A toy brand that sells a studded construction system wants a motorised car as the main model of a new boxed set. It is for children of nine and up who have built static models and now want one that does something by itself. They build the car, plug in the hand-held battery box they already know, and watch it drive a slalom across the floor without being steered. If other parts of the car visibly move as well, so much the better. Afterwards they take it apart and build something else, so the pieces must work throughout the system and go together and come apart by hand.

It is a middle-priced set: cost matters, but poor fits would damage the brand. A contract toy maker builds it. Its works has moulding for plastics and rubber, a toolroom, metal pressing, turning and wire forming, printing, electronics assembly, welding of plastics and bagging lines, with the usual suppliers of small motors, switches and drive parts.

The system fixes these sizes: 8 mm pitch; layers of 9.6 and 3.2 mm; stud sockets 4.8 mm wide; side holes of 4.9 mm, 5.8 mm above the base; cross axles 4.7 mm over the tips with 1.86 mm arms. The battery plug's two pins fit 2.6 mm sockets, 8 mm apart.

| Target | Value |
|---|---|
| Yearly volume | 100,000 sets |
| Length × width × height, at any steering position | at most 220 × 125 × 125 mm |
| Mass without cells | at most 260 g |
| Supply at work | 4.5 V, 1.6 W |
| Speed on a hard floor | 0.3 to 0.5 m/s |
| One full left-and-right weave | 0.3 to 0.5 m of floor |
| Slope | 1 in 10 |
| Hand pressing on the roof | 20 N |
| Wheels held with power on | no damage; safe under IEC 62115 |

# The design

**What the floor asks of the rear axle**

I take 230 g as the car's mass, so it weighs 2.26 N. A slope of 1 in 10 needs 0.23 N, and rolling at an assumed 5% needs 0.11 N. On 43 mm tyres that is 0.34 N × 21.5 mm = 7 mN m. Weaving the front wheels adds about 3 mN m, worked out below. The axle therefore needs about 10 mN m, at 133 to 222 rpm for 0.3 to 0.5 m/s.

**One motor for driving and weaving**

| Choice | Option | Result |
|---|---|---|
| Source of the weave | second motor | adds about 32 g, and its current takes the supply past 1.6 W |
| | crank straight on the rear axle | one weave per wheel turn, 135 mm of floor: too short |
| | **crank belted down from the rear axle** | 2.93 × 135 = 395 mm |
| Final drive | belt straight to the rear axle | 418 rpm, 0.94 m/s and only 7 mN m |
| | gears throughout | nothing slips when the wheels are held |
| | **belt, then gears** | 139 rpm, and the belt protects the teeth |

**From 3,000 rpm to a child's pace**

The bought 130-size motor gives 2 mN m at 3,000 rpm. Three stages follow:

- 11:27 teeth of module 0.3 inside the motor unit, 2.45
- a belt from a half bush to a 24 mm pulley, with running radii of 3.82 and 11.17 mm, 2.93
- an 8-tooth pinion on a 24-tooth gear, 3

Together they reduce 21.5 times. At an assumed 50% efficiency the axle gets 2 × 21.5 × 0.5 = 21.5 mN m, against the 10 it needs. At that torque the speed is 139 rpm × 135 mm = 0.31 m/s. A flat floor asks less, so the car runs faster there: 0.11 N × 21.5 mm + 3 = 5.4 mN m at the axle, or 0.5 mN m at the motor. This motor stalls at 5 mN m, so it then turns at about 4,500 rpm and the car does 0.47 m/s.

The fine teeth earn their place here. A 9:19 pair of module 0.4 would reduce only 18.5 times in all, and the car would do 0.54 m/s on the flat, past the limit of 0.5. A 9:23 pair of that module would be slow enough, but its gear would reach 11.4 mm from the rotor's axis and cut into the case's wall. The 27-tooth gear of module 0.3 reaches 10.0 mm, in a bore of 10.25 mm radius. When the belt slips, one of its teeth carries 2.1 N and sees about 9 MPa.

The fine gear pair also sets the output axle 5.7 mm ahead of the rotor. The drive belt then passes the rear axle with 1 mm to spare; from the rotor's own axis it would have less than 0.1 mm.

The last gear pair and the steering belt share one 8 mm lane, so the gears and the belt's wheels are each 3.8 mm wide. The rear axle is solid. Its tyres scrub in the bends, which I accept to avoid a differential. That drag isn't in the torque above and has to be added.

**Turning a crank into steering**

A pin at 7 mm radius in the second pulley pushes a 56 mm rod, which swings a 16 mm rocker through 52°. The rod moves in an upright plane and the steering arms in a flat one, and the system's plain eyes cannot join the two. Gears make the turn instead. A 40-tooth gear on the rocker shaft drives an 8-tooth pinion, so the lamp shaft swings ±131°. A 24-tooth gear there drives a crown gear, whose pinions move a rack ±9.1 mm. On 16 mm steering arms that gives about ±34°.

The headlamps sit on the ends of the lamp shaft and swing with it, which supplies the extra movement without gearing of its own.

The rack rides on the tie rod, which moves 2.8 mm forward at each lock. Two pinions side by side keep about 5.5 mm of tooth width in mesh there.

I estimate 8 mN m at each king pin. That is 1 N at the rack, 4 mN m at the crown, 20 mN m at the rocker, 1.25 N in the rod and about 9 mN m at the crank. The belt's two strands, at 0.9 N each, can give at most 1.8 N × 11.2 mm = 20 mN m. That leaves a factor of two for friction. Seen from the rear axle, 9 / 2.93 is the 3 mN m used above.

**A frame in 8 mm steps**

A one-piece chassis would be stiffer, but useless in the next model. I use a ladder of beams, whose side holes serve as bearings wherever a shaft crosses. Two plates between lower and upper spines put the upper shafts at 37.5 mm. The bulkhead's layers put the crown shaft at 40.7 mm, so the crown's teeth are shaped to run 3.2 mm off centre.

A 20 N press on the middle of the roof's rear edge loads each rear wheel with 10 N, 17 mm outside its bearing. The cross axle has a section modulus of about 7 mm³, so it sees 170 / 7 = 24 MPa. A press on a rear corner, 36 mm from the middle, puts 20 × 84 / 96 = 17.5 N on the nearer wheel and about 43 MPa in the axle. Pressed at the middle of the front, the lamp shaft sees 10 N × 13 mm / 7 = 19 MPa. Acetal yields at about 60 MPa. A press on a front corner also twists the cage, which has to be worked out and tested.

**The motor unit**

The can sits in a studded case that hangs under two bracket beams, with a foot about 0.2 mm above the upper spines that stops it tipping under the belt's pull. Two brass sockets take the plug, and a small board carries them. Its 100 nF capacitor isn't in the model yet. Short leads run from the board to the brushes, and to a 70 °C self-resetting cut-out glued on the can. This is the one unit the child must not open, so it is welded.

**Materials and processes**

At 100,000 sets nearly every piece repays a mould. Pieces with stud sockets are ABS, for a stable grip. Shafts, pins, bushes and toothed wheels are acetal or PA6.

| Pieces | Material | Process and what it asks |
|---|---|---|
| Beams | ABS | injection moulded, two side slides for the holes |
| Plates, bonnet, link plates, rack | ABS | injection moulded, drafted walls |
| Pulleys, wheel hubs | ABS | injection moulded, slides for the grooves |
| Motor case, cap | ABS | injection moulded, ultrasonic weld |
| Cross axles, pins | acetal | injection moulded, parted lengthwise |
| Motor's output axle with its gear | acetal | injection moulded, pin gate in its end |
| Gears of 24 and 40 teeth | acetal | injection moulded, pin gate in the hub |
| Pinions, crown gear | PA6 | injection moulded, pin gate in the hub |
| Bushes, half bushes, lamps, steering arms | PA6 | injection moulded, slides or core pins |
| Tyres | natural rubber | compression moulded, stripped off the core |
| Plug sockets | brass C260 | pressed, drawn as eyelets |
| Board | FR4 | etched and populated |

Cross bores grip an axle's tips by 0.02 mm, which calls for moulds that hold ±0.01 mm. PA6 swells in room air, so its bores are moulded 0.04 mm smaller and the pieces are conditioned before bagging.

Bought: motor, its brass pinion, cut-out and two 1.2 mm round rubber belts.

**Building and rebuilding**

1. Lower spines, steering arms, plates and upper spines.
2. Tie rod, rack and crown shaft, closed in by bulkhead and grille.
3. Lay shaft, rear axle, motor bracket and crank.
4. Both belts, before the rod and cage close them in.
5. Rocker and rod, then the lamp shaft, slid into mesh with the wheels straight and the crank pin at the bottom.
6. Cage, sills, bonnet, lamps and wheels.

To change the steering belt, the child unsnaps the rod and draws the rear axle to the right.

**Check against the brief**

| Target | Verdict |
|---|---|
| Volume | not shown: moulds and press tools suit 100,000 sets, but cavities and cycle times, as for 400,000 tyres, are still to be planned |
| Size | met: 199 of 220 mm at full lock (191 straight), 112 of 125 mm over the lamps, 109 of 125 mm high |
| Mass | met by estimate: 230 of 260 g |
| Supply | met by estimate: 4.5 V × 0.35 A = 1.6 W at 2 mN m, and the slope asks only 10 / (21.5 × 0.5) = 0.9 mN m before scrub |
| Speed | not shown: 0.31 m/s at the motor's rated torque and 0.47 m/s on a flat floor, with assumed losses; to be tested, as a motor that runs 6% fast reaches the 0.5 m/s limit. It needs about 10% more reduction, which would give 0.43 m/s on the flat and 0.40 m/s up the slope |
| Weave | met: 395 mm without belt slip, within 300 to 500 mm |
| Slope | met on paper but for the scrub, 21.5 against 10 mN m; to be tested |
| Roof press | to be tested: 24 MPa in the rear axle under an even press, 43 MPa at a rear corner; a front corner is not worked out |
| Wheels held | belt slips at about 37 mN m on the axle and the cut-out opens; to be tested to IEC 62115, once the belt's heat and wear in slipping are worked out |
| System sizes and plug | met in the nominal sizes; the grips depend on moulds that hold ±0.01 mm and are to be tested. With that on both axle and bore, 0.02 mm can fall to nothing, so the bores must be tighter |
| Built by hand | to be tested; two 2 × 4 plates may need 55 N, and if that is too much the studs must be slimmer |
| Middle price | not costed; pieces and moulds need quotes before release |

Three more weak spots stay open. The belts have no tensioner, so their loss of pull with age must be measured. The steering train has no timing marks, so a careless builder gets a car that circles; its gears need moulded marks. The crown shaft runs in a single beam and can tilt by nearly 2°; it needs a second bearing.

design.py (build123d, millimetres) builds the pieces and their assembly, and ends with product, the parts list, where each made piece names the folder of its shop programs. Part 1 of 2:

FILE: design.py
"""Motorised building-kit car: a 4.5 V motor drives the rear axle, and a crank off that axle weaves the steering."""

from math import acos, asin, atan2, cos, degrees, dist, pi, radians, sin, tan

from build123d import *


STANDING = (Align.CENTER, Align.CENTER, Align.MIN)

# Building system: studs, sockets and side holes
PITCH = 8
GAP = 0.1  # each piece stands this far inside its grid cell
BEAM_H = 9.6
PLATE_H = 3.2
WALL = 1.5
DECK = 1.2
DRAFT = 0.5  # upright walls lean in by this angle
PRESS = 0.06  # interference of slit pins in their holes, and of the motor's can in its lugs
GRIP = 0.02  # interference of what a hand slides along an axle, as the system's pieces hold +-0.01
STUD_H = 1.7
STUD_BORE = 3
SOCKET = 4.8  # the system's stud socket
STUD_D = 4.83  # the system's stud, as tight in its socket as a hand can press and part
SOCKET_H = PLATE_H - DECK
TUBE_D = 6.9
TUBE_BORE = 4.7
TUBE_FLAT = 2.2
HOLE_D = 4.9  # the system's pin and axle hole
HOLE_Z = 5.8
HOLE_BOSS_D = 6.9
RECESS_D = 6.2
RECESS_H = 0.8
UNIT = PITCH - 2 * GAP
HALF_UNIT = PITCH / 2 - 2 * GAP
EYE_NOTCHES, EYE_NOTCH_W, EYE_NOTCH_H = 12, 0.8, 0.5

# Building system: cross axles, pins and bushes
AXLE_D = 4.7
AXLE_ARM = 1.86
CROSS_D = AXLE_D - GRIP  # the system's cross bore grips an axle's tips only
CROSS_ARM = AXLE_ARM + GRIP  # its flanks are free, and carry the torque
SWELL = 0.04  # the most that a cross bore in PA6 opens in room air
PA6_CROSS_D = CROSS_D - SWELL  # as moulded; these pieces are conditioned before they are bagged
RELIEF_L, RELIEF_W = 9.4, 1.2  # a slot through a gear's bore lets the hub spring
HUB_D = 7.4
WAIST_D = 6.2
BUSH_FLANGE = 1.4
LEAD_IN = 0.3
SLEEVE_SLIT_L, SLEEVE_SLIT_W = 5, 1.2
PIN_D = HOLE_D + PRESS
PIN_BORE = 3.2
PIN_SLIT_L, PIN_SLIT_W = 6.2, 1.6  # round at its root; the legs strain by 2.5% as the barb passes
PIN_CATCH = PITCH - GAP - RECESS_H + GAP / 2  # from a beam's face to just past the floor of its far recess
COLLAR_D = 6
COLLAR_H = 0.9
BARB_D = 5.5
BARB_CREST, BARB_H = (0.2, 0.3), 0.75  # behind the hole's end
BARB_RELEASE = 55  # the ramp that a hand pulls the pin out over
END_FLOAT = 0.3
LAMP_D = 10.4

# Gears, module 1
MODULE = 1
PRESSURE_ANGLE = 25
ADDENDUM = 0.9
DEDENDUM = 1.15
TOOTH_THINNING = 0.1  # half the backlash of a pair
GEAR_FACE = 3.8
GEAR_WEB = 1.8
GEAR_RIM = 2
GEAR_BOSS_L = 5.8
PINION_FACE, PINION_HUB_D, PINION_RIB = 5.8, 5.6, (6.8, 1.2)
PINION_TEETH, GEAR_TEETH, BIG_TEETH, CROWN_TEETH, RACK_TEETH = 8, 24, 40, 24, 10
CROWN_BACK, CROWN_FACE = -2.7, -1.2
CROWN_DISC_D = 25.8
CROWN_HOLES_R = 7.2
CROWN_TOOTH = [(11, 0.45, 0.15, -0.3), (12.5, 1.2, 0.32, ADDENDUM), (12.8, 1.1, 0.2, ADDENDUM)]  # sections: radius, half width at root and at tip, height of the tip
RACK_PITCH_LINE = 5

# Pulleys and belts
CORD_D = 1.2
PULLEY_D = 24
PULLEY_ROOT_D = 20.8
PULLEY_RIM_BORE = 20.4
PULLEY_HOLES = 6
CRANK_R = 7
HALF_BUSH_ROOT_D = 6.1
GROOVE_ROOT_W = 0.5  # narrow enough for the cord to wedge on the flanks
GROOVE_FLANK = 30
CORD_SEAT = CORD_D / 2 / sin(radians(GROOVE_FLANK)) - GROOVE_ROOT_W / 2 / tan(radians(GROOVE_FLANK))  # from the root to the middle of the wedged cord
PULLEY_PITCH_R, HALF_BUSH_PITCH_R = (root / 2 + CORD_SEAT for root in (PULLEY_ROOT_D, HALF_BUSH_ROOT_D))

# Wheels
TYRE_D = 43
TYRE_W = 10.6
TYRE_DISH_D = 27
TYRE_SHOULDER = 1.2
TREAD_BLOCKS = 20
TREAD_GAP = 2.6
TREAD_DEPTH = 2.2
TREAD_SIDE_DEPTH = 5.4
RIM_D = 17
RIM_BORE = 11.4
RIM_GROOVE_D = 15.6
RIM_GROOVE_W = 2
RIM_RIB = 1.4
TYRE_STRETCH = 0.4  # the bore is moulded this much under the rim

# Steering arm: its peg stands in an eye of the tie rod, so that the two arms and the link plates make a parallelogram
ARM_L = 2 * PITCH
ARM_W = 6.2
ARM_UNDERSIDE = [(7, 0), (10, 3), (13.5, 3), (14.5, 4.3)]  # its tip rises to swing over the spine
ARM_RAMP = (8, 9.5)  # where its top rises to the tie rod
KING_D = 7.6
KING_BORE, KING_FLOOR = 2.6, 4
STUB_END = 11  # from the king pin to the end of the wheel's bearing
STUB_L = 6.2
STUB_RELIEF_D = 5.8

# Motor: a ribbed case round a 130-size can
CASE_L = 36.6
CASE_D = 23.2
CASE_RIB_D = 24.4
CASE_RIBS, CASE_RIB_STEP = 17, 15
CASE_BORE = 20.5  # at the floor, where it clears the fine gear by 0.2
CASE_END = 1.4
CASE_PAD = 12.2  # from the motor's axis to the face with the studs
CASE_LEAN = CASE_L * tan(radians(DRAFT + 0.05))
NOSE_L = 3.6  # the boss that bears the motor's axle
FOOT_START, FOOT_REACH, FOOT_W = 7, 9.3, 4

CAN_D, CAN_FLATS, CAN_L = 20.1, 15.1, 25  # the FA-130 frame, as are its bosses and shaft
CAN_BOSS_D, CAN_BOSS_H = 6.15, 1.6
BELL_BOSS_D, BELL_BOSS_H = 10, 2
SHAFT_D, SHAFT_OUT, SHAFT_PRESS = 2, 4, 0.03
FINE_MODULE, FINE_ANGLE, FINE_FACE, FINE_PINION_TEETH, FINE_GEAR_TEETH = 0.3, 20, 2.2, 11, 27  # the greased spur stage between rotor and axle
FINE_Z = CASE_END + 3 * GAP
AXLE_OFFSET = FINE_MODULE * (FINE_PINION_TEETH + FINE_GEAR_TEETH) / 2  # ahead of the rotor, which keeps the belt 1 mm off the rear axle
JOURNAL_D, SHOULDER_D, THRUST_D, THRUST_BORE = HOLE_D - GAP, 6, 4, 2  # the axle's journal shares the gears' grease, and bears 0.05 MPa m/s
CAN_Z = FINE_Z + SHAFT_OUT
SEAT_D, SEAT_PLAY, GEAR_ROOM_D = 8.6, 0.05, 9.3
CUT_OUT_L, CUT_OUT_W, CUT_OUT_T, CUT_OUT_Z = 13.5, 5.4, 2.4, 12
RIDGE_W, RIDGE_H = 0.6, 0.4  # the energy director on the cap, as moulded
TRAP = 0.45  # the chamfer in the case's mouth that leads the cap in and takes the ridge's melt
POST_GAP = 0.2  # left behind the can when the seam has closed
ARMATURE_D, ARMATURE_L, ARMATURE_Z, ARMATURE_GAP = 12.6, 11, 4, 0.3
CAN_FRONT, CAN_BACK, COMMUTATOR_D = 1, 3, 4.4
LUG_PITCH, LUG_W, LUG_L = 6, 1.2, 2.8
POST_AT, POST_W, POST_T, SPIGOT_L, SPIGOT_WALL, SPIGOT_PLAY = 6.8, 3, 1.4, 1.5, 1.2, 0.05
BOARD_W, BOARD_H, BOARD_T, BOARD_R = 17, 11, 0.8, 2
BOARD_HOLE = 3.6
LEAD_HOLE, TAG_L = 0.7, 1.5
LEAD_PITCH, LEAD_X = 12, -3
CUT_OUT_LEADS = [(1, 7.2), (-1, 7.2)]  # their holes in the board
PLUG_PITCH, PLUG_D = 8, 2.6  # the system's 4.5 V plug, whose two split pins spring into plain sockets
PLUG_X = 2.5  # one socket above the other, behind the axis, so that the plug clears the rear pillar
JACK_D, JACK_L, JACK_PRESS = 3.5, 4, 0.05
JACK_FLANGE_D, JACK_FLANGE_H = 4.5, 0.6
JACK_BOSS_D, JACK_BOSS_L = 6.4, 1.7
JACK_SEAT = CASE_L + CASE_END - JACK_FLANGE_H - 2 * GAP
BOARD_Z = CASE_L - JACK_BOSS_L
JACKS = [(PLUG_X, side * PLUG_PITCH / 2) for side in (-1, 1)]
LEADS = [(LEAD_X, side * LEAD_PITCH / 2) for side in (-1, 1)]

# Layout: the car faces -y and +x is its left; shafts across the car are given as (y, z)
LOW_Z = TYRE_D / 2
SILL_Z = LOW_Z + 2 * PITCH
BRACKET_Z = SILL_Z + 4 * PITCH
ROOF_Z = SILL_Z + 8 * PITCH
SPINE_X, BEARER_X, INNER_X, PILLAR_X, SILL_X = (PITCH * (k + 0.5) for k in range(5))
SPACER_X = SILL_X + 3 * PITCH / 4
REAR_WHEEL_X = SPACER_X + 3 * PITCH / 4
REAR_Y, LAY_Y, CRANK_Y, POST_Y, ROCKER_Y, LAMP_Y = (PITCH * k for k in (7, 5, 4, 2, -3, -6))
CROWN_Y, BULKHEAD_Y, RACK_Y, FRONT_Y = (-PITCH * (k + 0.5) for k in (7, 8, 9, 11))
LOW_BASE = LOW_Z - HOLE_Z
LOW_TOP = LOW_BASE + BEAM_H
CROWN_Z = LOW_TOP + BEAM_H + HOLE_Z
BONNET_Z = LOW_TOP + 3 * BEAM_H
REAR, LAY, CRANK, ROCKER, LAMP = (REAR_Y, LOW_Z), (LAY_Y, LOW_Z), (CRANK_Y, SILL_Z), (ROCKER_Y, SILL_Z), (LAMP_Y, SILL_Z)
MOTOR = (REAR_Y + PITCH, BRACKET_Z - HOLE_Z - CASE_PAD)
MOTOR_OUT = (MOTOR[0] - AXLE_OFFSET, MOTOR[1])
MOTOR_X = -2 * PITCH
FOOT_DROP = MOTOR[1] - (SILL_Z - HOLE_Z + BEAM_H)  # from the motor's axis down to the upper spine
NARROW_X = INNER_X - PITCH / 4
BELT_X = INNER_X + PITCH / 4
DRIVE_X = NARROW_X + HALF_UNIT
LINK_X = BELT_X + PLATE_H / 2
KEY_X = LINK_X - PLATE_H - UNIT / 2  # the two bushes that key the rocker's plate
ROD_X = BELT_X + HALF_UNIT / 2 + END_FLOAT
PILLAR_L, ROOF_L, ROCKER_L, ROD_L = 8 * PITCH, 10 * PITCH, 2 * PITCH, 7 * PITCH
SCREEN_AT = 4.5 * PITCH
ROCKER_ANGLE = 7.5  # the middle of its swing, back from plumb
LAMP_ANGLE = 37.5  # up from straight ahead
REAR_ANGLE = 180 / GEAR_TEETH  # a tooth gap faces the lay shaft


def apex(a, reach_a, b, reach_b, side):
    """Where two links that are pinned at a and b meet."""
    span = dist(a, b)
    turn = atan2(b[1] - a[1], b[0] - a[0]) + side * acos((reach_a**2 + span**2 - reach_b**2) / (2 * reach_a * span))
    return a[0] + reach_a * cos(turn), a[1] + reach_a * sin(turn)


def bearing(a, b):
    return degrees(atan2(b[1] - a[1], b[0] - a[0]))


def step(a, length, angle):
    return a[0] + length * cos(radians(angle)), a[1] + length * sin(radians(angle))


ROOF_REAR = (REAR_Y, ROOF_Z)
ROOF_FRONT = apex(LAMP, PILLAR_L, ROOF_REAR, ROOF_L, 1)
PILLAR_ANGLE = bearing(LAMP, ROOF_FRONT)
ROOF_ANGLE = bearing(ROOF_FRONT, ROOF_REAR)
ROCKER_PIN = step(ROCKER, ROCKER_L, ROCKER_ANGLE - 90)
CRANK_PIN = apex(CRANK, CRANK_R, ROCKER_PIN, ROD_L, 1)
CRANK_ANGLE = bearing(CRANK, CRANK_PIN)
ROD_ANGLE = bearing(ROCKER_PIN, CRANK_PIN)


def grid(studs):
    return studs * PITCH - 2 * GAP


def cross(across, arm):
    """Section of a cross axle or of its bore."""
    with BuildSketch() as section:
        Rectangle(across + 1, arm)
        Rectangle(arm, across + 1)
        Circle(across / 2, mode=Mode.INTERSECT)
    return section.sketch


def beam(studs):
    """A beam along x with hollow studs on top, stud sockets below and a row of side holes."""
    length, rise = grid(studs), BEAM_H - HOLE_Z
    with BuildSketch() as boss_neck:
        foot, head = HOLE_BOSS_D / 2, HOLE_BOSS_D / 2 + rise * tan(radians(2 * DRAFT))
        Polygon((-foot, 0), (foot, 0), (head, rise), (-head, rise), align=None)
    with BuildPart() as part:
        with BuildSketch(Plane.XZ):
            Trapezoid(length, BEAM_H, 90 - DRAFT, align=(Align.CENTER, Align.MIN))
        extrude(amount=UNIT / 2, both=True)
        with BuildPart(mode=Mode.SUBTRACT):
            with BuildSketch():
                Rectangle(length - 2 * WALL, SOCKET)
            extrude(amount=SOCKET_H)
            with BuildSketch(Plane.XY.offset(SOCKET_H)):
                Rectangle(length - 2 * WALL, SOCKET)
            extrude(amount=BEAM_H - DECK - SOCKET_H, taper=DRAFT)
            with BuildSketch(Plane.XZ):
                with Locations((0, HOLE_Z)), GridLocations(PITCH, 0, studs - 1, 1):
                    Circle(HOLE_BOSS_D / 2)
                    add(boss_neck.sketch)
            extrude(amount=UNIT / 2, both=True, mode=Mode.SUBTRACT)
            with BuildSketch():
                with GridLocations(PITCH, 0, studs - 1, 1):
                    Circle((PITCH - SOCKET) / 2)
            extrude(amount=HOLE_Z, mode=Mode.SUBTRACT)
        with BuildSketch(Plane.XY.offset(BEAM_H)):
            with GridLocations(PITCH, 0, studs, 1):
                Circle(STUD_D / 2)
                Circle(STUD_BORE / 2, mode=Mode.SUBTRACT)
        extrude(amount=STUD_H)
        with Locations(*(Plane((0, side * UNIT / 2, HOLE_Z), (1, 0, 0), (0, side, 0)) for side in (-1, 1))), GridLocations(PITCH, 0, studs - 1, 1):
            CounterBoreHole(HOLE_D / 2, RECESS_D / 2, RECESS_H, UNIT / 2)
    return part.part


def make_beam_16():
    return beam(16)


def make_beam_14():
    return beam(14)


def make_beam_12():
    return beam(12)


def make_beam_8():
    return beam(8)


def make_beam_6():
    return beam(6)


def make_beam_4():
    return beam(4)


def sockets(long, wide):
    """The hollow under a plate, with the bars or tubes that grip the studs."""
    with BuildSketch() as hollow:
        Rectangle(grid(long) - 2 * WALL, grid(wide) - 2 * WALL)
        with GridLocations(PITCH, PITCH, long - 1, max(wide - 1, 1)):
            Circle((TUBE_D if wide > 1 else PITCH - SOCKET) / 2, mode=Mode.SUBTRACT)
        if wide > 1:
            with GridLocations(PITCH, PITCH, long, wide), PolarLocations(0, 2, 45, 180):
                Rectangle(SOCKET, TUBE_FLAT)
    return hollow.sketch


def stud_field(long, wide):
    with BuildSketch(Plane.XY.offset(PLATE_H)) as field:
        with GridLocations(PITCH, PITCH, long, wide):
            Circle(STUD_D / 2)
    return field.sketch


def plate(long, wide):
    with BuildPart() as part:
        with BuildSketch():
            Rectangle(grid(long), grid(wide))
        extrude(amount=PLATE_H, taper=DRAFT)
        extrude(sockets(long, wide), amount=SOCKET_H, mode=Mode.SUBTRACT)
        extrude(stud_field(long, wide), amount=STUD_H)
    return part.part


def make_plate_1x6():
    return plate(6, 1)


def make_bonnet():
    with BuildPart() as part:
        add(plate(6, 4))
        with BuildSketch():
            with GridLocations(PITCH, PITCH, 5, 3):
                Circle(TUBE_BORE / 2)
        extrude(amount=SOCKET_H, mode=Mode.SUBTRACT)
    return part.part


def holed_plate(long):
    with BuildPart() as part:
        add(plate(long, 2))
        with GridLocations(PITCH, 0, long - 1, 1):
            Hole(HOLE_D / 2)
    return part.part


def make_holed_plate_2x8():
    return holed_plate(8)


def make_holed_plate_2x4():
    return holed_plate(4)


def link_plate(long):
    """A plate with a toothed eye in place of each end stud."""
    span = (long - 1) * PITCH
    with BuildPart() as part:
        with BuildSketch():
            SlotCenterToCenter(span, UNIT)
        extrude(amount=PLATE_H, taper=DRAFT)
        extrude(sockets(long - 2, 1), amount=SOCKET_H, mode=Mode.SUBTRACT)
        extrude(stud_field(long - 2, 1), amount=STUD_H)
        with GridLocations(span, 0, 2, 1):
            Hole(HOLE_D / 2)
        with BuildSketch(Plane.XY.offset(PLATE_H)):
            with GridLocations(span, 0, 2, 1), PolarLocations((UNIT + HOLE_D) / 4, EYE_NOTCHES, 180 / EYE_NOTCHES):
                Rectangle(2, EYE_NOTCH_W)
        extrude(amount=-EYE_NOTCH_H, mode=Mode.SUBTRACT)
    return part.part


def make_link_plate_1x6():
    return link_plate(6)


def make_link_plate_1x8():
    return link_plate(8)


def axle_nose(start, end):
    """The envelope that gives a cross axle along x its lead-in at both ends."""
    with BuildPart() as envelope:
        with BuildSketch():
            r = AXLE_D / 2
            Polygon((start, 0), (end, 0), (end, r - 0.5), (end - 1, r + 0.5), (start + 1, r + 0.5), (start, r - 0.5), align=None)
        revolve(axis=Axis.X)
    return envelope.part


def axle(studs):
    half = grid(studs) / 2
    with BuildPart() as part:
        with BuildSketch(Plane.YZ):
            add(cross(AXLE_D, AXLE_ARM))
        extrude(amount=half, both=True)
        add(axle_nose(-half, half), mode=Mode.INTERSECT)
    return part.part


def make_axle_2():
    return axle(2)


def make_axle_4():
    return axle(4)


def make_axle_6():
    return axle(6)


def make_axle_8():
    return axle(8)


def make_axle_9():  # reaches half way into both sills
    return axle(9)


def make_axle_12():
    return axle(12)


def make_axle_13():
    return axle(13)


def snap_end(d, start, catch, tight_to=None):
    """A hollow, slit pin along +x, for a hole that ends at catch. Its oval barb passes when each leg gives 0.3, and is ramped both ways. Up to tight_to it grips its hole."""
    near, far, end = (catch + length for length in (*BARB_CREST, BARB_H))
    foot = near - (BARB_D - d) / 2 / tan(radians(BARB_RELEASE))
    root = [(tight_to, d / 2), (tight_to - LEAD_IN, PIN_D / 2), (start, PIN_D / 2)] if tight_to else [(start, d / 2)]
    with BuildPart() as part:
        with BuildSketch():
            Polygon((start, PIN_BORE / 2), (end, PIN_BORE / 2), (end, AXLE_D / 2), (far, BARB_D / 2), (near, BARB_D / 2), (foot, d / 2), *root, align=None)
        revolve(axis=Axis.X)
        with BuildSketch():
            with Locations((end, 0)):
                SlotOverall(2 * PIN_SLIT_L, PIN_SLIT_W)
        extrude(amount=BARB_D, both=True, mode=Mode.SUBTRACT)
        with BuildSketch(Plane.YZ.offset(foot)):
            Circle(BARB_D)
            SlotOverall(BARB_D + GAP, HOLE_D - GAP, mode=Mode.SUBTRACT)
        extrude(amount=end - foot, mode=Mode.SUBTRACT)
    return part.part


def beam_pin(d):
    with BuildPart() as part:
        add(snap_end(d, 0, PIN_CATCH))
        mirror(about=Plane.YZ)
        with BuildSketch(Plane.YZ):
            Circle(COLLAR_D / 2)
            Circle(PIN_BORE / 2, mode=Mode.SUBTRACT)
        extrude(amount=RECESS_H, both=True)
    return part.part


def make_pin():
    return beam_pin(PIN_D)


def make_grey_pin():
    return beam_pin(AXLE_D)


def make_axle_pin():
    """The front wheel's stub: a snap end along +x, a collar, and one stud's length of cross axle."""
    with BuildPart() as part:
        with BuildSketch(Plane.YZ):
            add(cross(AXLE_D, AXLE_ARM))
        extrude(amount=-UNIT)
        add(axle_nose(-UNIT, PITCH), mode=Mode.INTERSECT)
        with BuildSketch(Plane.YZ):
            Circle(COLLAR_D / 2)
        extrude(amount=COLLAR_H)
        add(snap_end(AXLE_D, COLLAR_H, COLLAR_H + STUB_L + END_FLOAT))
    return part.part


def make_link_pin():
    """The system's half pin: a stud, a collar and one beam's length of snap end, which here passes through both pulley and rod."""
    with BuildPart() as part:
        add(snap_end(AXLE_D, RECESS_H, PIN_CATCH, tight_to=PLATE_H))
        for diameter, length in ((COLLAR_D, RECESS_H), (STUD_D, -STUD_H)):
            with BuildSketch(Plane.YZ):
                Circle(diameter / 2)
                Circle(PIN_BORE / 2, mode=Mode.SUBTRACT)
            extrude(amount=length)
    return part.part


def cross_bore(length, tips=CROSS_D):
    """A cross bore along z, about z = 0, with a lead-in at each mouth."""
    with BuildPart() as bore:
        extrude(cross(tips, CROSS_ARM), amount=length / 2, both=True)
        with Locations((0, 0, length / 2 - LEAD_IN), Location((0, 0, LEAD_IN - length / 2), (180, 0, 0))):
            Cone(1.4, 1.4 + LEAD_IN, LEAD_IN, align=STANDING)
    return bore.part


def groove(root_d, outer_d):
    """The V groove that a round belt lies in, about z = 0."""
    depth = (outer_d - root_d) / 2 + 0.2
    mouth = GROOVE_ROOT_W / 2 + depth * tan(radians(GROOVE_FLANK))
    with BuildPart() as ring:
        with BuildSketch(Plane.XZ):
            Polygon((root_d / 2, -GROOVE_ROOT_W / 2), (root_d / 2 + depth, -mouth), (root_d / 2 + depth, mouth), (root_d / 2, GROOVE_ROOT_W / 2), align=None)
        revolve(axis=Axis.Z)
    return ring.part


def make_bush():
    with BuildPart() as part:
        Cylinder(WAIST_D / 2, UNIT)
        with Locations(*((0, 0, side * (UNIT - BUSH_FLANGE) / 2) for side in (-1, 1))):
            Cylinder(HUB_D / 2, BUSH_FLANGE)
        add(cross_bore(UNIT, PA6_CROSS_D), mode=Mode.SUBTRACT)
        Box(SLEEVE_SLIT_W, HUB_D, UNIT - 2 * BUSH_FLANGE, mode=Mode.SUBTRACT)
        with Locations((0, 0, UNIT / 2)), PolarLocations(PITCH / 2**0.5, 4, 45):  # four notches grip between the studs of a plate, and key it to the axle
            Cylinder(STUD_D / 2 - GRIP, 2 * BUSH_FLANGE, mode=Mode.SUBTRACT)
    return part.part


def make_half_bush():
    with BuildPart() as part:
        Cylinder(HUB_D / 2, HALF_UNIT)
        add(groove(HALF_BUSH_ROOT_D, HUB_D), mode=Mode.SUBTRACT)
        add(cross_bore(HALF_UNIT, PA6_CROSS_D), mode=Mode.SUBTRACT)
    return part.part


def make_pulley():
    with BuildPart() as part:
        Cylinder(PULLEY_D / 2, HALF_UNIT)
        with BuildSketch(Plane.XY.offset(PLATE_H / 2), Plane.YX.offset(PLATE_H / 2)):
            Circle(PULLEY_RIM_BORE / 2)
            Circle(HUB_D / 2, mode=Mode.SUBTRACT)
        extrude(amount=1, mode=Mode.SUBTRACT)
        with Locations(Plane.XY.reverse().offset(PLATE_H / 2)), PolarLocations(CRANK_R, PULLEY_HOLES):
            CounterBoreHole(HOLE_D / 2, RECESS_D / 2, RECESS_H, PLATE_H)
        add(groove(PULLEY_ROOT_D, PULLEY_D), mode=Mode.SUBTRACT)
        add(cross_bore(HALF_UNIT), mode=Mode.SUBTRACT)
    return part.part


def toothed(teeth, phase=0, module=MODULE, pressure_angle=PRESSURE_ANGLE):
    """Outline of a spur gear: involute flanks as arcs, radial below the base circle."""
    pitch_r, angle = module * teeth / 2, radians(pressure_angle)
    base_r, root_r, tip_r = pitch_r * cos(angle), pitch_r - DEDENDUM * module, pitch_r + ADDENDUM * module
    start_r = max(base_r, root_r)

    def flank(r, side, middle):
        roll = acos(min(base_r / r, 1))
        half = (pi / 2 - TOOTH_THINNING) / teeth + tan(angle) - angle - tan(roll) + roll
        return step((0, 0), r, middle + side * degrees(half))

    with BuildSketch() as outline:
        with BuildLine():
            for k in range(teeth):
                middle = phase + k * 360 / teeth
                for side in (-1, 1):
                    ThreePointArc(*(flank(r, side, middle) for r in (start_r, (start_r + tip_r) / 2, tip_r)))
                    if root_r < base_r:
                        Line(flank(root_r, side, middle), flank(base_r, side, middle))
                Line(flank(tip_r, -1, middle), flank(tip_r, 1, middle))
                Line(flank(root_r, 1, middle), flank(root_r, -1, middle + 360 / teeth))
        make_face()
    return outline.sketch


def make_pinion():
    with BuildPart() as part:
        extrude(toothed(PINION_TEETH), amount=PINION_FACE / 2, both=True)
        Cylinder(PINION_HUB_D / 2, UNIT)
        with PolarLocations(0, 2, 0, 180):
            Box(*PINION_RIB, UNIT)
        add(cross_bore(UNIT, PA6_CROSS_D), mode=Mode.SUBTRACT)
    return part.part


def make_narrow_pinion():
    with BuildPart() as part:
        extrude(toothed(PINION_TEETH), amount=HALF_UNIT / 2, both=True)
        add(cross_bore(HALF_UNIT, PA6_CROSS_D), mode=Mode.SUBTRACT)
    return part.part


INNER_HOLES = [(x * PITCH / 2, y * PITCH / 2) for x in (-1, 1) for y in (-1, 1)]
OUTER_HOLES = [(a * x, b * y) for x, y in INNER_HOLES for a, b in ((3, 1), (1, 3))]


def relief(length):
    with BuildSketch() as slot:
        SlotOverall(length, RELIEF_W)
    return slot.sketch


def gear(teeth, hub, holes, phase=0):
    """A webbed spur gear with pin holes on the grid and a springy bore."""
    with BuildPart() as part:
        extrude(toothed(teeth, phase), amount=GEAR_FACE / 2, both=True)
        with BuildSketch(Plane.XY.offset(GEAR_WEB / 2), Plane.YX.offset(GEAR_WEB / 2)):
            Circle(MODULE * teeth / 2 - DEDENDUM - GEAR_RIM)
        extrude(amount=GEAR_FACE, mode=Mode.SUBTRACT)
        with Locations(*holes):
            Cylinder(HOLE_BOSS_D / 2, min(hub, GEAR_BOSS_L))
        Cylinder(HUB_D / 2, hub)
        with Locations(*holes):
            Hole(HOLE_D / 2)
        add(cross_bore(hub), mode=Mode.SUBTRACT)
        extrude(relief(RELIEF_L), amount=hub, both=True, mode=Mode.SUBTRACT)
    return part.part


def make_gear_24():
    return gear(GEAR_TEETH, UNIT, INNER_HOLES)


def make_narrow_gear():  # half a stud wide, as it shares one stud's room with the steering belt
    return gear(GEAR_TEETH, HALF_UNIT, INNER_HOLES)


def make_gear_40():
    with BuildPart() as part:
        add(gear(BIG_TEETH, UNIT, INNER_HOLES + OUTER_HOLES, 180 / BIG_TEETH))
        with BuildSketch():
            with PolarLocations(PITCH, 4):
                add(cross(CROSS_D, CROSS_ARM))
            add(relief(2 * PITCH))
        extrude(amount=UNIT, both=True, mode=Mode.SUBTRACT)
    return part.part


def make_crown_gear():
    """Radial face teeth toward +z, their pitch plane at z = 0. They are crowned along their length, and take a gear on their own axis or one plate above or below it."""
    with BuildPart(mode=Mode.PRIVATE) as tooth:
        for place, root, tip, height in CROWN_TOOTH:
            with BuildSketch(Plane.YZ.offset(place)):
                Polygon((-root, CROWN_FACE), (root, CROWN_FACE), (tip, height), (-tip, height), align=None)
        loft(ruled=True)
    with BuildPart() as part:
        with BuildSketch(Plane.XY.offset(CROWN_BACK)):
            Circle(CROWN_DISC_D / 2)
        extrude(amount=CROWN_FACE - CROWN_BACK)
        with PolarLocations(0, CROWN_TEETH):
            add(tooth.part)
        Cylinder(HUB_D / 2 - 0.1, UNIT)
        with Locations((0, 0, CROWN_FACE)):
            Cone(HUB_D / 2 + 0.1, HUB_D / 2, UNIT / 2 - CROWN_FACE, align=STANDING)
        with PolarLocations(CROWN_HOLES_R, 4, 45):
            Hole(HOLE_D / 2)
        add(cross_bore(UNIT, PA6_CROSS_D), mode=Mode.SUBTRACT)
    return part.part


def make_rack():
    slope, half = tan(radians(PRESSURE_ANGLE)), (pi * MODULE / 2 + TOOTH_THINNING) / 2
    with BuildPart() as part:
        with BuildSketch():
            Rectangle(grid(4), UNIT)
        extrude(amount=RACK_PITCH_LINE + ADDENDUM, taper=DRAFT)
        with BuildSketch(Plane.XZ):
            with Locations((0, RACK_PITCH_LINE)), GridLocations(pi * MODULE, 0, RACK_TEETH + 1, 1):
                Polygon((DEDENDUM * slope - half, -DEDENDUM), (half - DEDENDUM * slope, -DEDENDUM), (half + slope, 1), (-half - slope, 1), align=None)
        extrude(amount=UNIT, both=True, mode=Mode.SUBTRACT)
        extrude(sockets(4, 1), amount=SOCKET_H, mode=Mode.SUBTRACT)
    return part.part


def make_lamp():
    """An axle connector: a slit sleeve along x on the axle's end, and a ring that looks along +z, scalloped to sit between four studs."""
    ring_x, lean = 1.5 * PITCH, UNIT / 2 * tan(radians(2 * DRAFT))
    with BuildPart() as part:
        with Locations((ring_x, 0, 0), Location((ring_x, 0, 0), (180, 0, 0))):
            Cone(LAMP_D / 2, LAMP_D / 2 - lean, UNIT / 2, align=STANDING)
            with GridLocations(PITCH, PITCH, 2, 2):
                Cone(SOCKET / 2 - lean, SOCKET / 2, UNIT / 2, align=STANDING, mode=Mode.SUBTRACT)
        split(bisect_by=Plane.YZ.offset(ring_x + UNIT / 2), keep=Keep.BOTTOM)
        with BuildSketch(Plane.YZ.offset(GAP)):
            Circle(WAIST_D / 2)
        extrude(amount=ring_x)
        with BuildSketch(Plane.YZ.offset(GAP)):
            Circle(HUB_D / 2)
        extrude(amount=BUSH_FLANGE)
        with Locations((ring_x, 0, 0)):
            Hole(HOLE_D / 2)
        with BuildSketch(Plane.YZ):
            add(cross(PA6_CROSS_D, CROSS_ARM))
        extrude(amount=PITCH, mode=Mode.SUBTRACT)
        with Locations((GAP + BUSH_FLANGE, 0, 0)):
            Box(SLEEVE_SLIT_L, SLEEVE_SLIT_W, HUB_D, align=(Align.MIN, Align.CENTER, Align.CENTER), mode=Mode.SUBTRACT)
    return part.part


def make_left_steering_arm():
    """King pin along z, wheel bearing along +x at z = 0, and an arm along +y with the tie rod's peg on its tip."""
    bottom, top = GAP - HOLE_Z, BEAM_H - HOLE_Z - GAP
    shoulder, end, tip = top + PLATE_H, ARM_L + ARM_W / 2, ARM_UNDERSIDE[-1][1]
    king_pin, pin = PLATE_H - 2 * GAP, AXLE_D / 2
    with BuildPart(mode=Mode.PRIVATE) as arm:
        with BuildSketch(Plane.YZ):
            Polygon((0, 0), *ARM_UNDERSIDE, (end, tip), (end, shoulder), (ARM_RAMP[1], shoulder), (ARM_RAMP[0], top), (0, top), align=None)
        extrude(amount=ARM_W, both=True)
        with BuildSketch():
            SlotCenterPoint((0, ARM_L / 2), (0, ARM_L), ARM_W)
        extrude(amount=BEAM_H, mode=Mode.INTERSECT)
        with BuildSketch(Plane.XY.offset(shoulder)):
            with Locations((0, ARM_L)):
                Circle(pin)
        extrude(amount=PLATE_H)
        chamfer(arm.edges().group_by(Axis.Z)[-1], LEAD_IN)
    with BuildPart() as part:
        with BuildSketch(Plane.XZ):
            r, bore = KING_D / 2, KING_BORE / 2
            Polygon((0, -KING_FLOOR), (bore, -KING_FLOOR), (bore, bottom - king_pin), (pin - 0.2, bottom - king_pin), (pin, bottom - king_pin + LEAD_IN), (pin, bottom), (r - 0.1, bottom), (r, 0),
                    (r - 0.1, top), (pin, top), (pin, top + king_pin - LEAD_IN), (pin - 0.2, top + king_pin), (bore, top + king_pin), (bore, KING_FLOOR), (0, KING_FLOOR), align=None)
        revolve(axis=Axis.Z)
        with BuildSketch(Plane.YZ):
            Circle(top - 0.05)
        extrude(amount=STUB_END)
        add(arm.part)
        (heel, _), (knee, knee_z) = ARM_UNDERSIDE[:2]
        for y, floor in ((ARM_L, shoulder - DECK), (knee + KING_BORE / 2, knee_z + DECK), (heel - KING_BORE / 2 - GAP, 0)):  # cored out
            with Locations((0, y, floor)):
                Cylinder(KING_BORE / 2, BEAM_H, align=STANDING, mode=Mode.SUBTRACT)
        with BuildSketch(Plane.YZ.offset(STUB_END)):
            Circle(HOLE_D / 2)
        extrude(amount=-STUB_L, mode=Mode.SUBTRACT)
        with BuildSketch(Plane.YZ.offset(STUB_END - STUB_L)):
            Circle(STUB_RELIEF_D / 2)
        extrude(amount=-2 * PITCH, mode=Mode.SUBTRACT)
    return part.part


def make_right_steering_arm():
    with BuildPart() as part:
        add(make_left_steering_arm())
        mirror(about=Plane.YZ, mode=Mode.REPLACE)
    return part.part


def make_hub():
    with BuildPart() as part:
        Cylinder(RIM_D / 2, UNIT)
        chamfer(part.edges().filter_by(GeomType.CIRCLE), LEAD_IN)
        with BuildSketch():
            Circle(RIM_D / 2 + 1)
            Circle(RIM_GROOVE_D / 2, mode=Mode.SUBTRACT)
        extrude(amount=RIM_GROOVE_W / 2, both=True, mode=Mode.SUBTRACT)
        with BuildSketch():  # four open windows, which also let the bore spring
            Circle(RIM_BORE / 2)
            Circle(HUB_D / 2, mode=Mode.SUBTRACT)
            with PolarLocations(0, 2, 45, 180):
                Rectangle(RIM_D, RIM_RIB, mode=Mode.SUBTRACT)
        extrude(amount=UNIT / 2, both=True, taper=-2 * DRAFT, mode=Mode.SUBTRACT)
        extrude(cross(CROSS_D, CROSS_ARM), amount=UNIT / 2, both=True, mode=Mode.SUBTRACT)
        for face in (Plane.XY, Plane.YX):
            for height, flare in ((UNIT / 2 - 1, 0), (UNIT / 2, LEAD_IN)):
                with BuildSketch(face.offset(height)):
                    add(cross(CROSS_D + flare, CROSS_ARM + flare))
            loft(ruled=True, mode=Mode.SUBTRACT)
    return part.part


def make_tyre():
    r, seat, bead, side = TYRE_D / 2, (RIM_D - TYRE_STRETCH) / 2, (RIM_GROOVE_D - TYRE_STRETCH) / 2, TYRE_W / 2
    with BuildPart(mode=Mode.PRIVATE) as notch:
        for height, depth, foot in ((0, TREAD_DEPTH, TREAD_GAP - 0.4), (side - 1.5, TREAD_DEPTH + 0.4, TREAD_GAP - 0.4), (side + 0.2, TREAD_SIDE_DEPTH, 1)):
            with BuildSketch(Plane.XY.offset(height)):
                Polygon((r - depth, -foot / 2), (r + 0.5, -TREAD_GAP / 2 - 0.05 * height), (r + 0.5, TREAD_GAP / 2 + 0.05 * height), (r - depth, foot / 2), align=None)
        loft(ruled=True)
    with BuildPart() as part:
        with BuildSketch(Plane.XZ) as section:
            Polygon((bead, 0), (r, 0), (r, side), (TYRE_DISH_D / 2, side), (seat, UNIT / 2), (seat, RIM_GROOVE_W / 2), (bead, RIM_GROOVE_W / 2), align=None)
            fillet(section.vertices().group_by(Axis.Y)[-1].sort_by(Axis.X)[-1], TYRE_SHOULDER)
            fillet(section.vertices().group_by(Axis.Y)[-1].sort_by(Axis.X)[0], 10)
            mirror(about=Plane.XZ)
        revolve(axis=Axis.Z)
        with Locations(Rot(0, 0, 90 / TREAD_BLOCKS), Rot(180, 0, 90 / TREAD_BLOCKS)), PolarLocations(0, TREAD_BLOCKS):
            add(notch.part, mode=Mode.SUBTRACT)
    return part.part


def case_room(grown):
    """Section of the room in the motor's case, grown from its size at the floor."""
    with BuildSketch() as section:
        Circle(CASE_BORE / 2 + grown)
        Rectangle(grid(2) - 2 * (WALL + CASE_LEAN - grown), CASE_PAD - WALL - CASE_LEAN / 2 + grown, align=(Align.CENTER, Align.MIN))
    return section.sketch


def room_loft(*levels):
    """A solid through sections of that room, each given as (z, grown)."""
    with BuildPart() as part:
        for height, grown in levels:
            with BuildSketch(Plane.XY.offset(height)):
                add(case_room(grown))
        loft(ruled=True)
    return part.part


def make_motor_case():
    """A cup along z with its floor at z = 0: ribs all round, a studded pad on +y, a boss for the axle, and a foot that takes the belt's pull on to the spine."""
    lean, seat_h = CASE_LEAN, CAN_Z - CASE_END
    with BuildPart(mode=Mode.PRIVATE) as lug:  # grips one of the can's flats
        for height, face, thinned in ((CASE_END, -PRESS / 2 - GAP / 2, 0), (CAN_Z + LUG_L, -PRESS / 2, GAP), (CAN_Z + LUG_L + 1, LEAD_IN, 2 * GAP)):
            with BuildSketch(Plane.XY.offset(height)):
                with Locations((0, CAN_FLATS / 2 + face)):
                    Rectangle(LUG_W + 2 * (GAP - thinned), CASE_PAD - 1 - CAN_FLATS / 2 - face, align=(Align.CENTER, Align.MIN))
        loft(ruled=True)
    with BuildPart(mode=Mode.PRIVATE) as seat:  # centres the can by its boss, and is open toward the gear
        with BuildSketch(Plane.XZ):
            bore = (CAN_BOSS_D + SEAT_PLAY) / 2
            Polygon((bore - GAP, CASE_END), (SEAT_D / 2 + GAP, CASE_END), (SEAT_D / 2, CAN_Z), (bore + LEAD_IN, CAN_Z), (bore, CAN_Z - LEAD_IN), (bore, CAN_Z - CAN_BOSS_H - GAP), align=None)
        revolve(axis=Axis.Z)
        with Locations((-AXLE_OFFSET, 0, CASE_END)):
            Cone(GEAR_ROOM_D / 2, GEAR_ROOM_D / 2 + GAP, seat_h, align=STANDING, mode=Mode.SUBTRACT)
    with BuildPart(mode=Mode.PRIVATE) as rib:
        for height, grown in ((0, 0), (CASE_L, lean)):
            with BuildSketch(Plane.XY.offset(height)):
                tip = CASE_RIB_D / 2 - lean + grown
                Polygon((tip - 1.3, -0.85 - grown), (tip, -0.3 - grown), (tip, 0.3 + grown), (tip - 1.3, 0.85 + grown), align=None)
        loft(ruled=True)
    with BuildPart() as part:
        for height, grown in ((0, 0), (CASE_L, lean)):
            with BuildSketch(Plane.XY.offset(height)):
                with Locations((0, CASE_PAD)):
                    Rectangle(grid(2) + 2 * (grown - lean), 6, align=(Align.CENTER, Align.MAX))
        loft(ruled=True)
        for height in (FOOT_START, CASE_L):
            inset = lean * (1 - height / CASE_L)
            with BuildSketch(Plane.XY.offset(height)):
                with Locations((inset - FOOT_REACH, inset - FOOT_DROP)):
                    Rectangle(FOOT_W, FOOT_W, align=(Align.MIN, Align.MIN))
        loft(ruled=True)
        Cone(CASE_D / 2 - lean / 2, CASE_D / 2 + lean / 2, CASE_L, align=STANDING)
        with PolarLocations(0, CASE_RIBS, 270 - (CASE_RIBS - 1) / 2 * CASE_RIB_STEP, CASE_RIBS * CASE_RIB_STEP):
            add(rib.part)
        with BuildSketch(Plane.ZX.offset(CASE_PAD)):
            with Locations((2 * PITCH, 0)), GridLocations(PITCH, PITCH, 4, 2):
                Circle(STUD_D / 2)
                Circle(STUD_BORE / 2, mode=Mode.SUBTRACT)
        extrude(amount=STUD_H)
        with Locations((-AXLE_OFFSET, 0, -NOSE_L)):
            Cone(HUB_D / 2, HUB_D / 2 + GAP, NOSE_L, align=STANDING)
        with BuildPart(mode=Mode.SUBTRACT):
            add(room_loft((CASE_END, 0), (CASE_L - TRAP, lean), (CASE_L, lean + TRAP)))
            add(seat.part, mode=Mode.SUBTRACT)
            with PolarLocations(0, 2), GridLocations(LUG_PITCH, 0, 2, 1):
                add(lug.part, mode=Mode.SUBTRACT)
        with Locations((-AXLE_OFFSET, 0, CASE_END)):
            CounterSinkHole(HOLE_D / 2, HOLE_D / 2 + LEAD_IN, CASE_END + NOSE_L, 90)
    return part.part


def motor_cap(welded):
    """Closes the case at z = CASE_L: a spigot, two bosses for the sockets, and two posts behind the can.
    It is moulded with a ridge all round that stands on the case's rim; the ultrasonic weld melts this into a bead in the mouth's chamfer."""
    spigot, ridge = CASE_BORE / 2 + CASE_LEAN - SPIGOT_PLAY, CASE_LEAN + TRAP + RIDGE_W / 2
    with BuildPart() as part:
        if welded:
            add(room_loft((CASE_L - TRAP, CASE_LEAN), (CASE_L, CASE_LEAN + TRAP)))
            add(room_loft((CASE_L - TRAP, CASE_LEAN - SPIGOT_PLAY - GAP), (CASE_L, CASE_LEAN - SPIGOT_PLAY - 2 * GAP)), mode=Mode.SUBTRACT)
        else:
            for way, mode in ((1, Mode.ADD), (-1, Mode.SUBTRACT)):
                add(room_loft((CASE_L - RIDGE_H, ridge + way * GAP / 4), (CASE_L, ridge + way * RIDGE_W / 2)), mode=mode)
        with BuildSketch(Plane.XY.offset(CASE_L)):
            Circle(CASE_RIB_D / 2 - 0.2)
            Rectangle(grid(2), CASE_PAD, align=(Align.CENTER, Align.MIN))
        extrude(amount=CASE_END)
        with BuildSketch(Plane.XZ):
            tip = CASE_L - SPIGOT_L
            Polygon((spigot - SPIGOT_WALL, CASE_L), (spigot - SPIGOT_WALL, tip), (spigot - LEAD_IN, tip), (spigot, tip + LEAD_IN), (spigot, CASE_L), align=None)
        revolve(axis=Axis.Z)
        with BuildSketch(Plane.XY.offset(CASE_L)):
            with Locations(*JACKS):
                Circle(JACK_BOSS_D / 2)
        extrude(amount=-JACK_BOSS_L)
        with BuildSketch(Plane.XY.offset(CASE_L)):
            with GridLocations(2 * POST_AT, 0, 2, 1):
                Rectangle(POST_T, POST_W)
        extrude(amount=CAN_Z + CAN_L + POST_GAP - CASE_L, taper=DRAFT + 0.2)
        with Locations((0, 0, CASE_L + CASE_END)), Locations(*JACKS):
            CounterBoreHole((JACK_D - JACK_PRESS) / 2, JACK_FLANGE_D / 2 + GAP, CASE_L + CASE_END - JACK_SEAT, CASE_END + JACK_BOSS_L)
    return part.part


def make_motor_cap():
    return motor_cap(welded=True)


def make_motor_axle():
    """The motor's output, along z as it lies in the case: the system's cross axle, a journal, the gear, and a thrust ring that faces the can."""
    end, neck = -MOTOR_X - DRIVE_X - HALF_UNIT / 2, -NOSE_L - GAP
    with BuildPart() as part:
        with BuildSketch(Plane.XY.offset(end)):
            add(cross(AXLE_D, AXLE_ARM))
        extrude(amount=neck - end)
        add(axle_nose(end, PITCH), rotation=(0, -90, 0), mode=Mode.INTERSECT)
        with BuildSketch(Plane.XZ):
            journal, shoulder, thrust, top = JOURNAL_D / 2, SHOULDER_D / 2, THRUST_D / 2, CAN_Z - GAP
            Polygon((0, neck), (journal, neck), (journal, CASE_END + GAP), (shoulder, CASE_END + GAP), (shoulder, FINE_Z), (thrust, FINE_Z), (thrust, top), (0, top), align=None)
        revolve(axis=Axis.Z)
        with BuildSketch(Plane.XY.offset(FINE_Z)):
            add(toothed(FINE_GEAR_TEETH, 180, FINE_MODULE, FINE_ANGLE))
        extrude(amount=FINE_FACE)
        with Locations((0, 0, neck + WALL)):
            Cone(THRUST_BORE / 2 - GAP, THRUST_BORE / 2, top - neck - WALL, align=STANDING, mode=Mode.SUBTRACT)
    return part.part


def make_motor_pinion():
    """Bought: a brass pinion for the rotor's knurled shaft."""
    with BuildPart() as part:
        extrude(toothed(FINE_PINION_TEETH, 180, FINE_MODULE, FINE_ANGLE), amount=FINE_FACE)
        Hole((SHAFT_D - SHAFT_PRESS) / 2)
    return part.part


def make_thermal_cut_out():
    """Bought: a bimetal switch in an insulating case, lying along z on its face at y = 0."""
    with BuildPart() as part:
        Box(CUT_OUT_W, CUT_OUT_T, CUT_OUT_L, align=(Align.CENTER, Align.MIN, Align.MIN))
    return part.part


def make_socket():
    """A brass eyelet: its flange at z = 0 takes the plug's push, and the board that is soldered to its tail takes the pull."""
    bore, r, flange = PLUG_D / 2, JACK_D / 2, JACK_FLANGE_D / 2
    with BuildPart() as part:
        with BuildSketch(Plane.XZ):
            Polygon((bore, -JACK_L), (r - GAP, -JACK_L), (r, LEAD_IN - JACK_L), (r, 0), (flange, 0), (flange, JACK_FLANGE_H), (bore + LEAD_IN, JACK_FLANGE_H), (bore, JACK_FLANGE_H - LEAD_IN), align=None)
        revolve(axis=Axis.Z)
    return part.part


def make_motor_board():
    """Lies on the cap's bosses with its parts toward the can; its x is the motor's y."""
    with BuildPart() as part:
        with BuildSketch():
            RectangleRounded(BOARD_W, BOARD_H, BOARD_R)
            for places, hole in ((JACKS, BOARD_HOLE), (LEADS + CUT_OUT_LEADS, LEAD_HOLE)):
                with Locations(*((y, x) for x, y in places)):
                    Circle(hole / 2, mode=Mode.SUBTRACT)
        extrude(amount=BOARD_T)
    return part.part


def make_motor_can():
    """Bought: can, magnets, brushes and bushes of a 130-size motor, its front face at z = 0."""
    with BuildPart() as part:
        with BuildSketch():
            Circle(CAN_D / 2)
            Rectangle(CAN_D, CAN_FLATS, mode=Mode.INTERSECT)
        extrude(amount=CAN_L)
        Cylinder(CAN_BOSS_D / 2, 2 * CAN_BOSS_H)
        with Locations((0, 0, CAN_L)):
            Cylinder(BELL_BOSS_D / 2, BELL_BOSS_H, align=STANDING)
            with Locations(*LEADS):
                Box(1.6, 0.4, TAG_L, align=STANDING)
        with Locations((0, 0, CAN_FRONT)):
            Cylinder(ARMATURE_D / 2 + ARMATURE_GAP, CAN_L - CAN_FRONT - CAN_BACK, align=STANDING, mode=Mode.SUBTRACT)
        Hole(SHAFT_D / 2 + 0.02)
    return part.part


def make_motor_rotor():
    """Bought with the can: shaft, three-pole armature and commutator."""
    with BuildPart() as part:
        with BuildSketch(Plane.XY.offset(-SHAFT_OUT)):
            Circle(SHAFT_D / 2)
        extrude(amount=SHAFT_OUT + CAN_L + BELL_BOSS_H / 2)
        with BuildSketch(Plane.XY.offset(CAN_FRONT + GAP)):
            Circle(COMMUTATOR_D / 2)
        extrude(amount=CAN_L - CAN_FRONT - CAN_BACK - 2 * GAP)
        with BuildSketch(Plane.XY.offset(ARMATURE_Z)):
            Circle(ARMATURE_D / 2)
            with PolarLocations(ARMATURE_D / 2, 3):
                Rectangle(ARMATURE_D / 2, 1.6, mode=Mode.SUBTRACT)
        extrude(amount=ARMATURE_L)
    return part.part


def belt(a, b):
    """Bought: a round rubber belt, wedged in a half bush at the origin and in a pulley on +x."""
    span, ra, rb = dist(a, b), HALF_BUSH_PITCH_R, PULLEY_PITCH_R
    leave = 90 + degrees(asin((rb - ra) / span))
    with BuildPart() as part:
        with BuildLine() as run:
            top = Line(step((0, 0), ra, leave), step((span, 0), rb, leave))
            ThreePointArc(top @ 1, (span + rb, 0), step((span, 0), rb, -leave))
            low = Line(step((span, 0), rb, -leave), step((0, 0), ra, -leave))
            ThreePointArc(low @ 1, (-ra, 0), top @ 0)
        with BuildSketch(Plane(top @ 0, (0, 0, 1), top % 0)):
            Circle(CORD_D / 2)
        sweep(path=run.wire())
    return part.part


def make_drive_belt():
    return belt(MOTOR_OUT, LAY)


def make_steering_belt():
    return belt(REAR, CRANK)


def across(x, at, angle=0):
    """For a piece that lies along its own x, across the car."""
    return Pos(x, *at) * Rot(angle, 0, 0)


def on_shaft(x, at, angle=0):
    """For a piece whose z is the axis of a shaft across the car; its x points angle up from the rear."""
    return across(x, at, angle) * Plane.YZ.location


def on_crown_shaft(y):
    return Plane((0, y, CROWN_Z), (1, 0, 0), (0, 1, 0)).location


def in_side(x, at, angle=0):
    """For a beam whose middle hole lies across the car at this place, and which runs angle up from the rear."""
    return across(x, at, angle) * Rot(0, 0, 90) * Pos(0, 0, -HOLE_Z)


def lengthwise(x, y, z):
    return Pos(x, y, z) * Rot(0, 0, 90)


def handed(side):
    return Rot(0, 0, 90 - 90 * side)

if __name__ == "__main__":
    beam_16, beam_14, beam_12, beam_8, beam_6, beam_4 = make_beam_16(), make_beam_14(), make_beam_12(), make_beam_8(), make_beam_6(), make_beam_4()
    plate_1x6, red_plate, link_1x6 = make_plate_1x6(), make_holed_plate_2x4(), make_link_plate_1x6()
    axle_8, pin, grey_pin, axle_pin = make_axle_8(), make_pin(), make_grey_pin(), make_axle_pin()
    bush, half_bush, pulley, pinion, lamp, hub, tyre, socket = make_bush(), make_half_bush(), make_pulley(), make_pinion(), make_lamp(), make_hub(), make_tyre(), make_socket()

    SIDES = (-1, 1)  # right, left
    up_pillar = lambda length: step(LAMP, length, PILLAR_ANGLE)
    motor = on_shaft(MOTOR_X, MOTOR)
    screen = across(0, up_pillar(SCREEN_AT), PILLAR_ANGLE)
    wheels = [on_shaft(side * x, at) for x, at in ((REAR_WHEEL_X, REAR), (SILL_X, (FRONT_Y, LOW_Z))) for side in SIDES]
    stacks = [(0, -5 * PITCH), (-PITCH, 4 * PITCH), (PITCH, 5 * PITCH)]
    cage_pins = [(PILLAR_X, ROOF_REAR), (PILLAR_X, ROOF_FRONT), (PILLAR_X, (REAR_Y, SILL_Z)), (INNER_X, up_pillar(2 * PITCH)), (INNER_X, up_pillar(4 * PITCH))]

    assembly = Compound(children=[
        *[in_side(side * SPINE_X, (-4 * PITCH, LOW_Z)) * beam_16 for side in SIDES],  # Beam 16
        *[in_side(side * SILL_X, (0, SILL_Z)) * beam_16 for side in SIDES],  # Beam 16
        *[in_side(side * SPINE_X, (0, SILL_Z)) * beam_14 for side in SIDES],  # Beam 14
        *[in_side(side * PILLAR_X, (REAR_Y, (LOW_Z + ROOF_Z) / 2), -90) * beam_12 for side in SIDES],  # Beam 12
        *[in_side(side * SILL_X, step(ROOF_FRONT, ROOF_L / 2, ROOF_ANGLE), ROOF_ANGLE) * beam_12 for side in SIDES],  # Beam 12
        *[in_side(side * BEARER_X, LAY) * beam_8 for side in SIDES],  # Beam 8
        *[in_side(side * SPINE_X, (LAY_Y, BRACKET_Z)) * beam_8 for side in SIDES],  # Beam 8
        *[in_side(side * PILLAR_X, up_pillar(5 * PITCH), PILLAR_ANGLE) * beam_8 for side in SIDES],  # Beam 8
        *[in_side(side * INNER_X, up_pillar(2 * PITCH), PILLAR_ANGLE) * beam_6 for side in SIDES],  # Beam 6
        in_side(BEARER_X, (POST_Y, (SILL_Z + BRACKET_Z) / 2), 90) * beam_6,  # Beam 6-3
        *[Pos(0, FRONT_Y, LOW_TOP + PLATE_H + k * BEAM_H) * beam_6 for k in range(2)],  # Beam 6
        *[Pos(0, BULKHEAD_Y, LOW_TOP + k * BEAM_H) * beam_4 for k in range(3)],  # Beam 4
        *[Pos(0, FRONT_Y, BONNET_Z - k * PLATE_H) * plate_1x6 for k in (2, 1)],  # Plate 1x6
        *[screen * Pos(side * 3 * PITCH, 0, z) * plate_1x6 for z in (BEAM_H - HOLE_Z, -HOLE_Z - PLATE_H) for side in SIDES],  # Plate 1x6
        lengthwise(0, -9 * PITCH, BONNET_Z) * make_bonnet(),  # Bonnet-1
        across(0, ROOF_REAR, -90) * Pos(0, 0, BEAM_H - HOLE_Z) * make_holed_plate_2x8(),  # Holed plate 2x8-1
        *[lengthwise(x, y, LOW_TOP + k * PLATE_H) * red_plate for x, y in stacks for k in range(2)],  # Holed plate 2x4
        *[Pos(0, y, z) * link_1x6 for y, z in ((FRONT_Y, LOW_BASE - PLATE_H), (FRONT_Y, LOW_TOP), (RACK_Y, LOW_TOP + PLATE_H))],  # Link plate 1x6
        *[across(side * (x + PITCH / 2), at) * pin for x, at in cage_pins for side in SIDES],  # Pin
        *[across(side * PITCH, (POST_Y, LOW_Z)) * pin for side in SIDES],  # Pin
        across(PITCH, (POST_Y, BRACKET_Z)) * pin,  # Pin-13
        *[across(x, at) * grey_pin for x, at in ((PITCH, (POST_Y, SILL_Z)), (0, (POST_Y + PITCH, BRACKET_Z)))],  # Grey pin
        across(0, (REAR_Y, BRACKET_Z)) * axle_8,  # Axle 8-1
        *[on_shaft(side * BEARER_X, (REAR_Y, BRACKET_Z)) * bush for side in SIDES],  # Bush
        motor * make_motor_case(),  # Motor case-1
        motor * make_motor_cap(),  # Motor cap-1
        motor * Pos(0, 0, CAN_Z) * make_motor_can(),  # Motor can-1
        motor * Pos(0, 0, CAN_Z) * make_motor_rotor(),  # Motor rotor-1
        motor * Pos(0, 0, FINE_Z) * make_motor_pinion(),  # Motor pinion-1
        on_shaft(MOTOR_X, MOTOR_OUT) * make_motor_axle(),  # Motor axle-1
        motor * Pos(0, CAN_FLATS / 2, CUT_OUT_Z) * make_thermal_cut_out(),  # Thermal cut-out-1
        motor * Pos(0, 0, BOARD_Z) * Plane.YX.location * make_motor_board(),  # Motor board-1
        *[motor * Pos(*at, JACK_SEAT) * socket for at in JACKS],  # Socket
        on_shaft(-DRIVE_X, MOTOR_OUT, bearing(MOTOR_OUT, LAY)) * make_drive_belt(),  # Drive belt-1
        across(-PITCH / 2, LAY) * make_axle_6(),  # Axle 6-1
        on_shaft(-DRIVE_X, LAY) * pulley,  # Pulley-1
        on_shaft(-NARROW_X, LAY) * half_bush,  # Half bush-1
        on_shaft(NARROW_X, LAY) * make_narrow_pinion(),  # Narrow pinion-1
        across(0, REAR, REAR_ANGLE) * make_axle_13(),  # Axle 13-1
        on_shaft(NARROW_X, REAR, REAR_ANGLE) * make_narrow_gear(),  # Narrow gear-1
        *[on_shaft(x, REAR, REAR_ANGLE) * half_bush for x in (-NARROW_X, BELT_X, -SPACER_X, SPACER_X)],  # Half bush
        on_shaft(-DRIVE_X, MOTOR_OUT) * half_bush,  # Half bush-6
        *[on_shaft(side * SILL_X, REAR, REAR_ANGLE) * bush for side in SIDES],  # Bush
        *[place * Rot(0, 0, REAR_ANGLE * (k < 2)) * hub for k, place in enumerate(wheels)],  # Hub
        *[place * tyre for place in wheels],  # Tyre
        on_shaft(BELT_X, REAR, bearing(REAR, CRANK)) * make_steering_belt(),  # Steering belt-1
        across(-PITCH - END_FLOAT, CRANK, CRANK_ANGLE) * axle_8,  # Axle 8-2
        on_shaft(BELT_X, CRANK, CRANK_ANGLE) * pulley,  # Pulley-2
        *[on_shaft(x, CRANK, CRANK_ANGLE) * bush for x in (-PILLAR_X, BEARER_X)],  # Bush
        on_shaft(PITCH / 4 - BEARER_X, CRANK, CRANK_ANGLE) * half_bush,  # Black half bush-1
        across(LINK_X - PLATE_H, CRANK_PIN, ROD_ANGLE) * make_link_pin(),  # Link pin-1
        on_shaft(ROD_X, step(ROCKER_PIN, ROD_L / 2, ROD_ANGLE), ROD_ANGLE) * make_link_plate_1x8(),  # Link plate 1x8-1
        across(0, ROCKER, ROCKER_ANGLE) * make_axle_9(),  # Axle 9-1
        on_shaft(-BEARER_X, ROCKER, ROCKER_ANGLE) * make_gear_40(),  # Gear 40-1
        *[on_shaft(KEY_X, at, ROCKER_ANGLE) * bush for at in (ROCKER, ROCKER_PIN)],  # Bush
        on_shaft(LINK_X, step(ROCKER, ROCKER_L / 2, ROCKER_ANGLE - 90), ROCKER_ANGLE - 90) * Rot(180, 0, 0) * red_plate,  # Holed plate 2x4-7
        *[on_shaft(x, ROCKER, ROCKER_ANGLE) * half_bush for x in (BEARER_X - PITCH / 4, LINK_X + HALF_UNIT / 2)],  # Half bush
        across(3 * PITCH, ROCKER_PIN, ROCKER_ANGLE) * make_axle_2(),  # Axle 2-1
        on_shaft(ROD_X + PLATE_H + 2 * GAP + HALF_UNIT / 2, ROCKER_PIN, ROCKER_ANGLE) * half_bush,  # Half bush-9
        across(0, LAMP, -LAMP_ANGLE) * make_axle_12(),  # Axle 12-1
        on_shaft(-BEARER_X, LAMP, -LAMP_ANGLE) * pinion,  # Pinion-1
        on_shaft(BEARER_X, LAMP, -LAMP_ANGLE) * make_gear_24(),  # Gear 24-1
        *[on_shaft(side * PILLAR_X, LAMP, 90 - LAMP_ANGLE) * bush for side in SIDES],  # Bush
        *[across(side * (SILL_X + PITCH / 2), LAMP, 90 - LAMP_ANGLE) * handed(side) * lamp for side in SIDES],  # Lamp
        lengthwise(0, BULKHEAD_Y - PITCH / 2, CROWN_Z) * make_axle_4(),  # Axle 4-1
        on_crown_shaft(CROWN_Y) * make_crown_gear(),  # Crown gear-1
        *[on_crown_shaft(RACK_Y - k * PITCH) * pinion for k in range(2)],  # Pinion
        Pos(0, RACK_Y, LOW_TOP + 2 * PLATE_H) * make_rack(),  # Rack-1
        Pos(-INNER_X, FRONT_Y, LOW_Z) * make_right_steering_arm(),  # Right steering arm-1
        Pos(INNER_X, FRONT_Y, LOW_Z) * make_left_steering_arm(),  # Left steering arm-1
        *[Pos(side * (INNER_X + STUB_END + GAP + COLLAR_H), FRONT_Y, LOW_Z) * handed(-side) * axle_pin for side in SIDES],  # Axle pin
    ])

    BLUE, RED, GREY, BLACK = "#1c62c4 plastic", "#d0202c plastic", "#a8aaa4 plastic", "#1c1c1e plastic"
    ACETAL = "acetal (POM)"
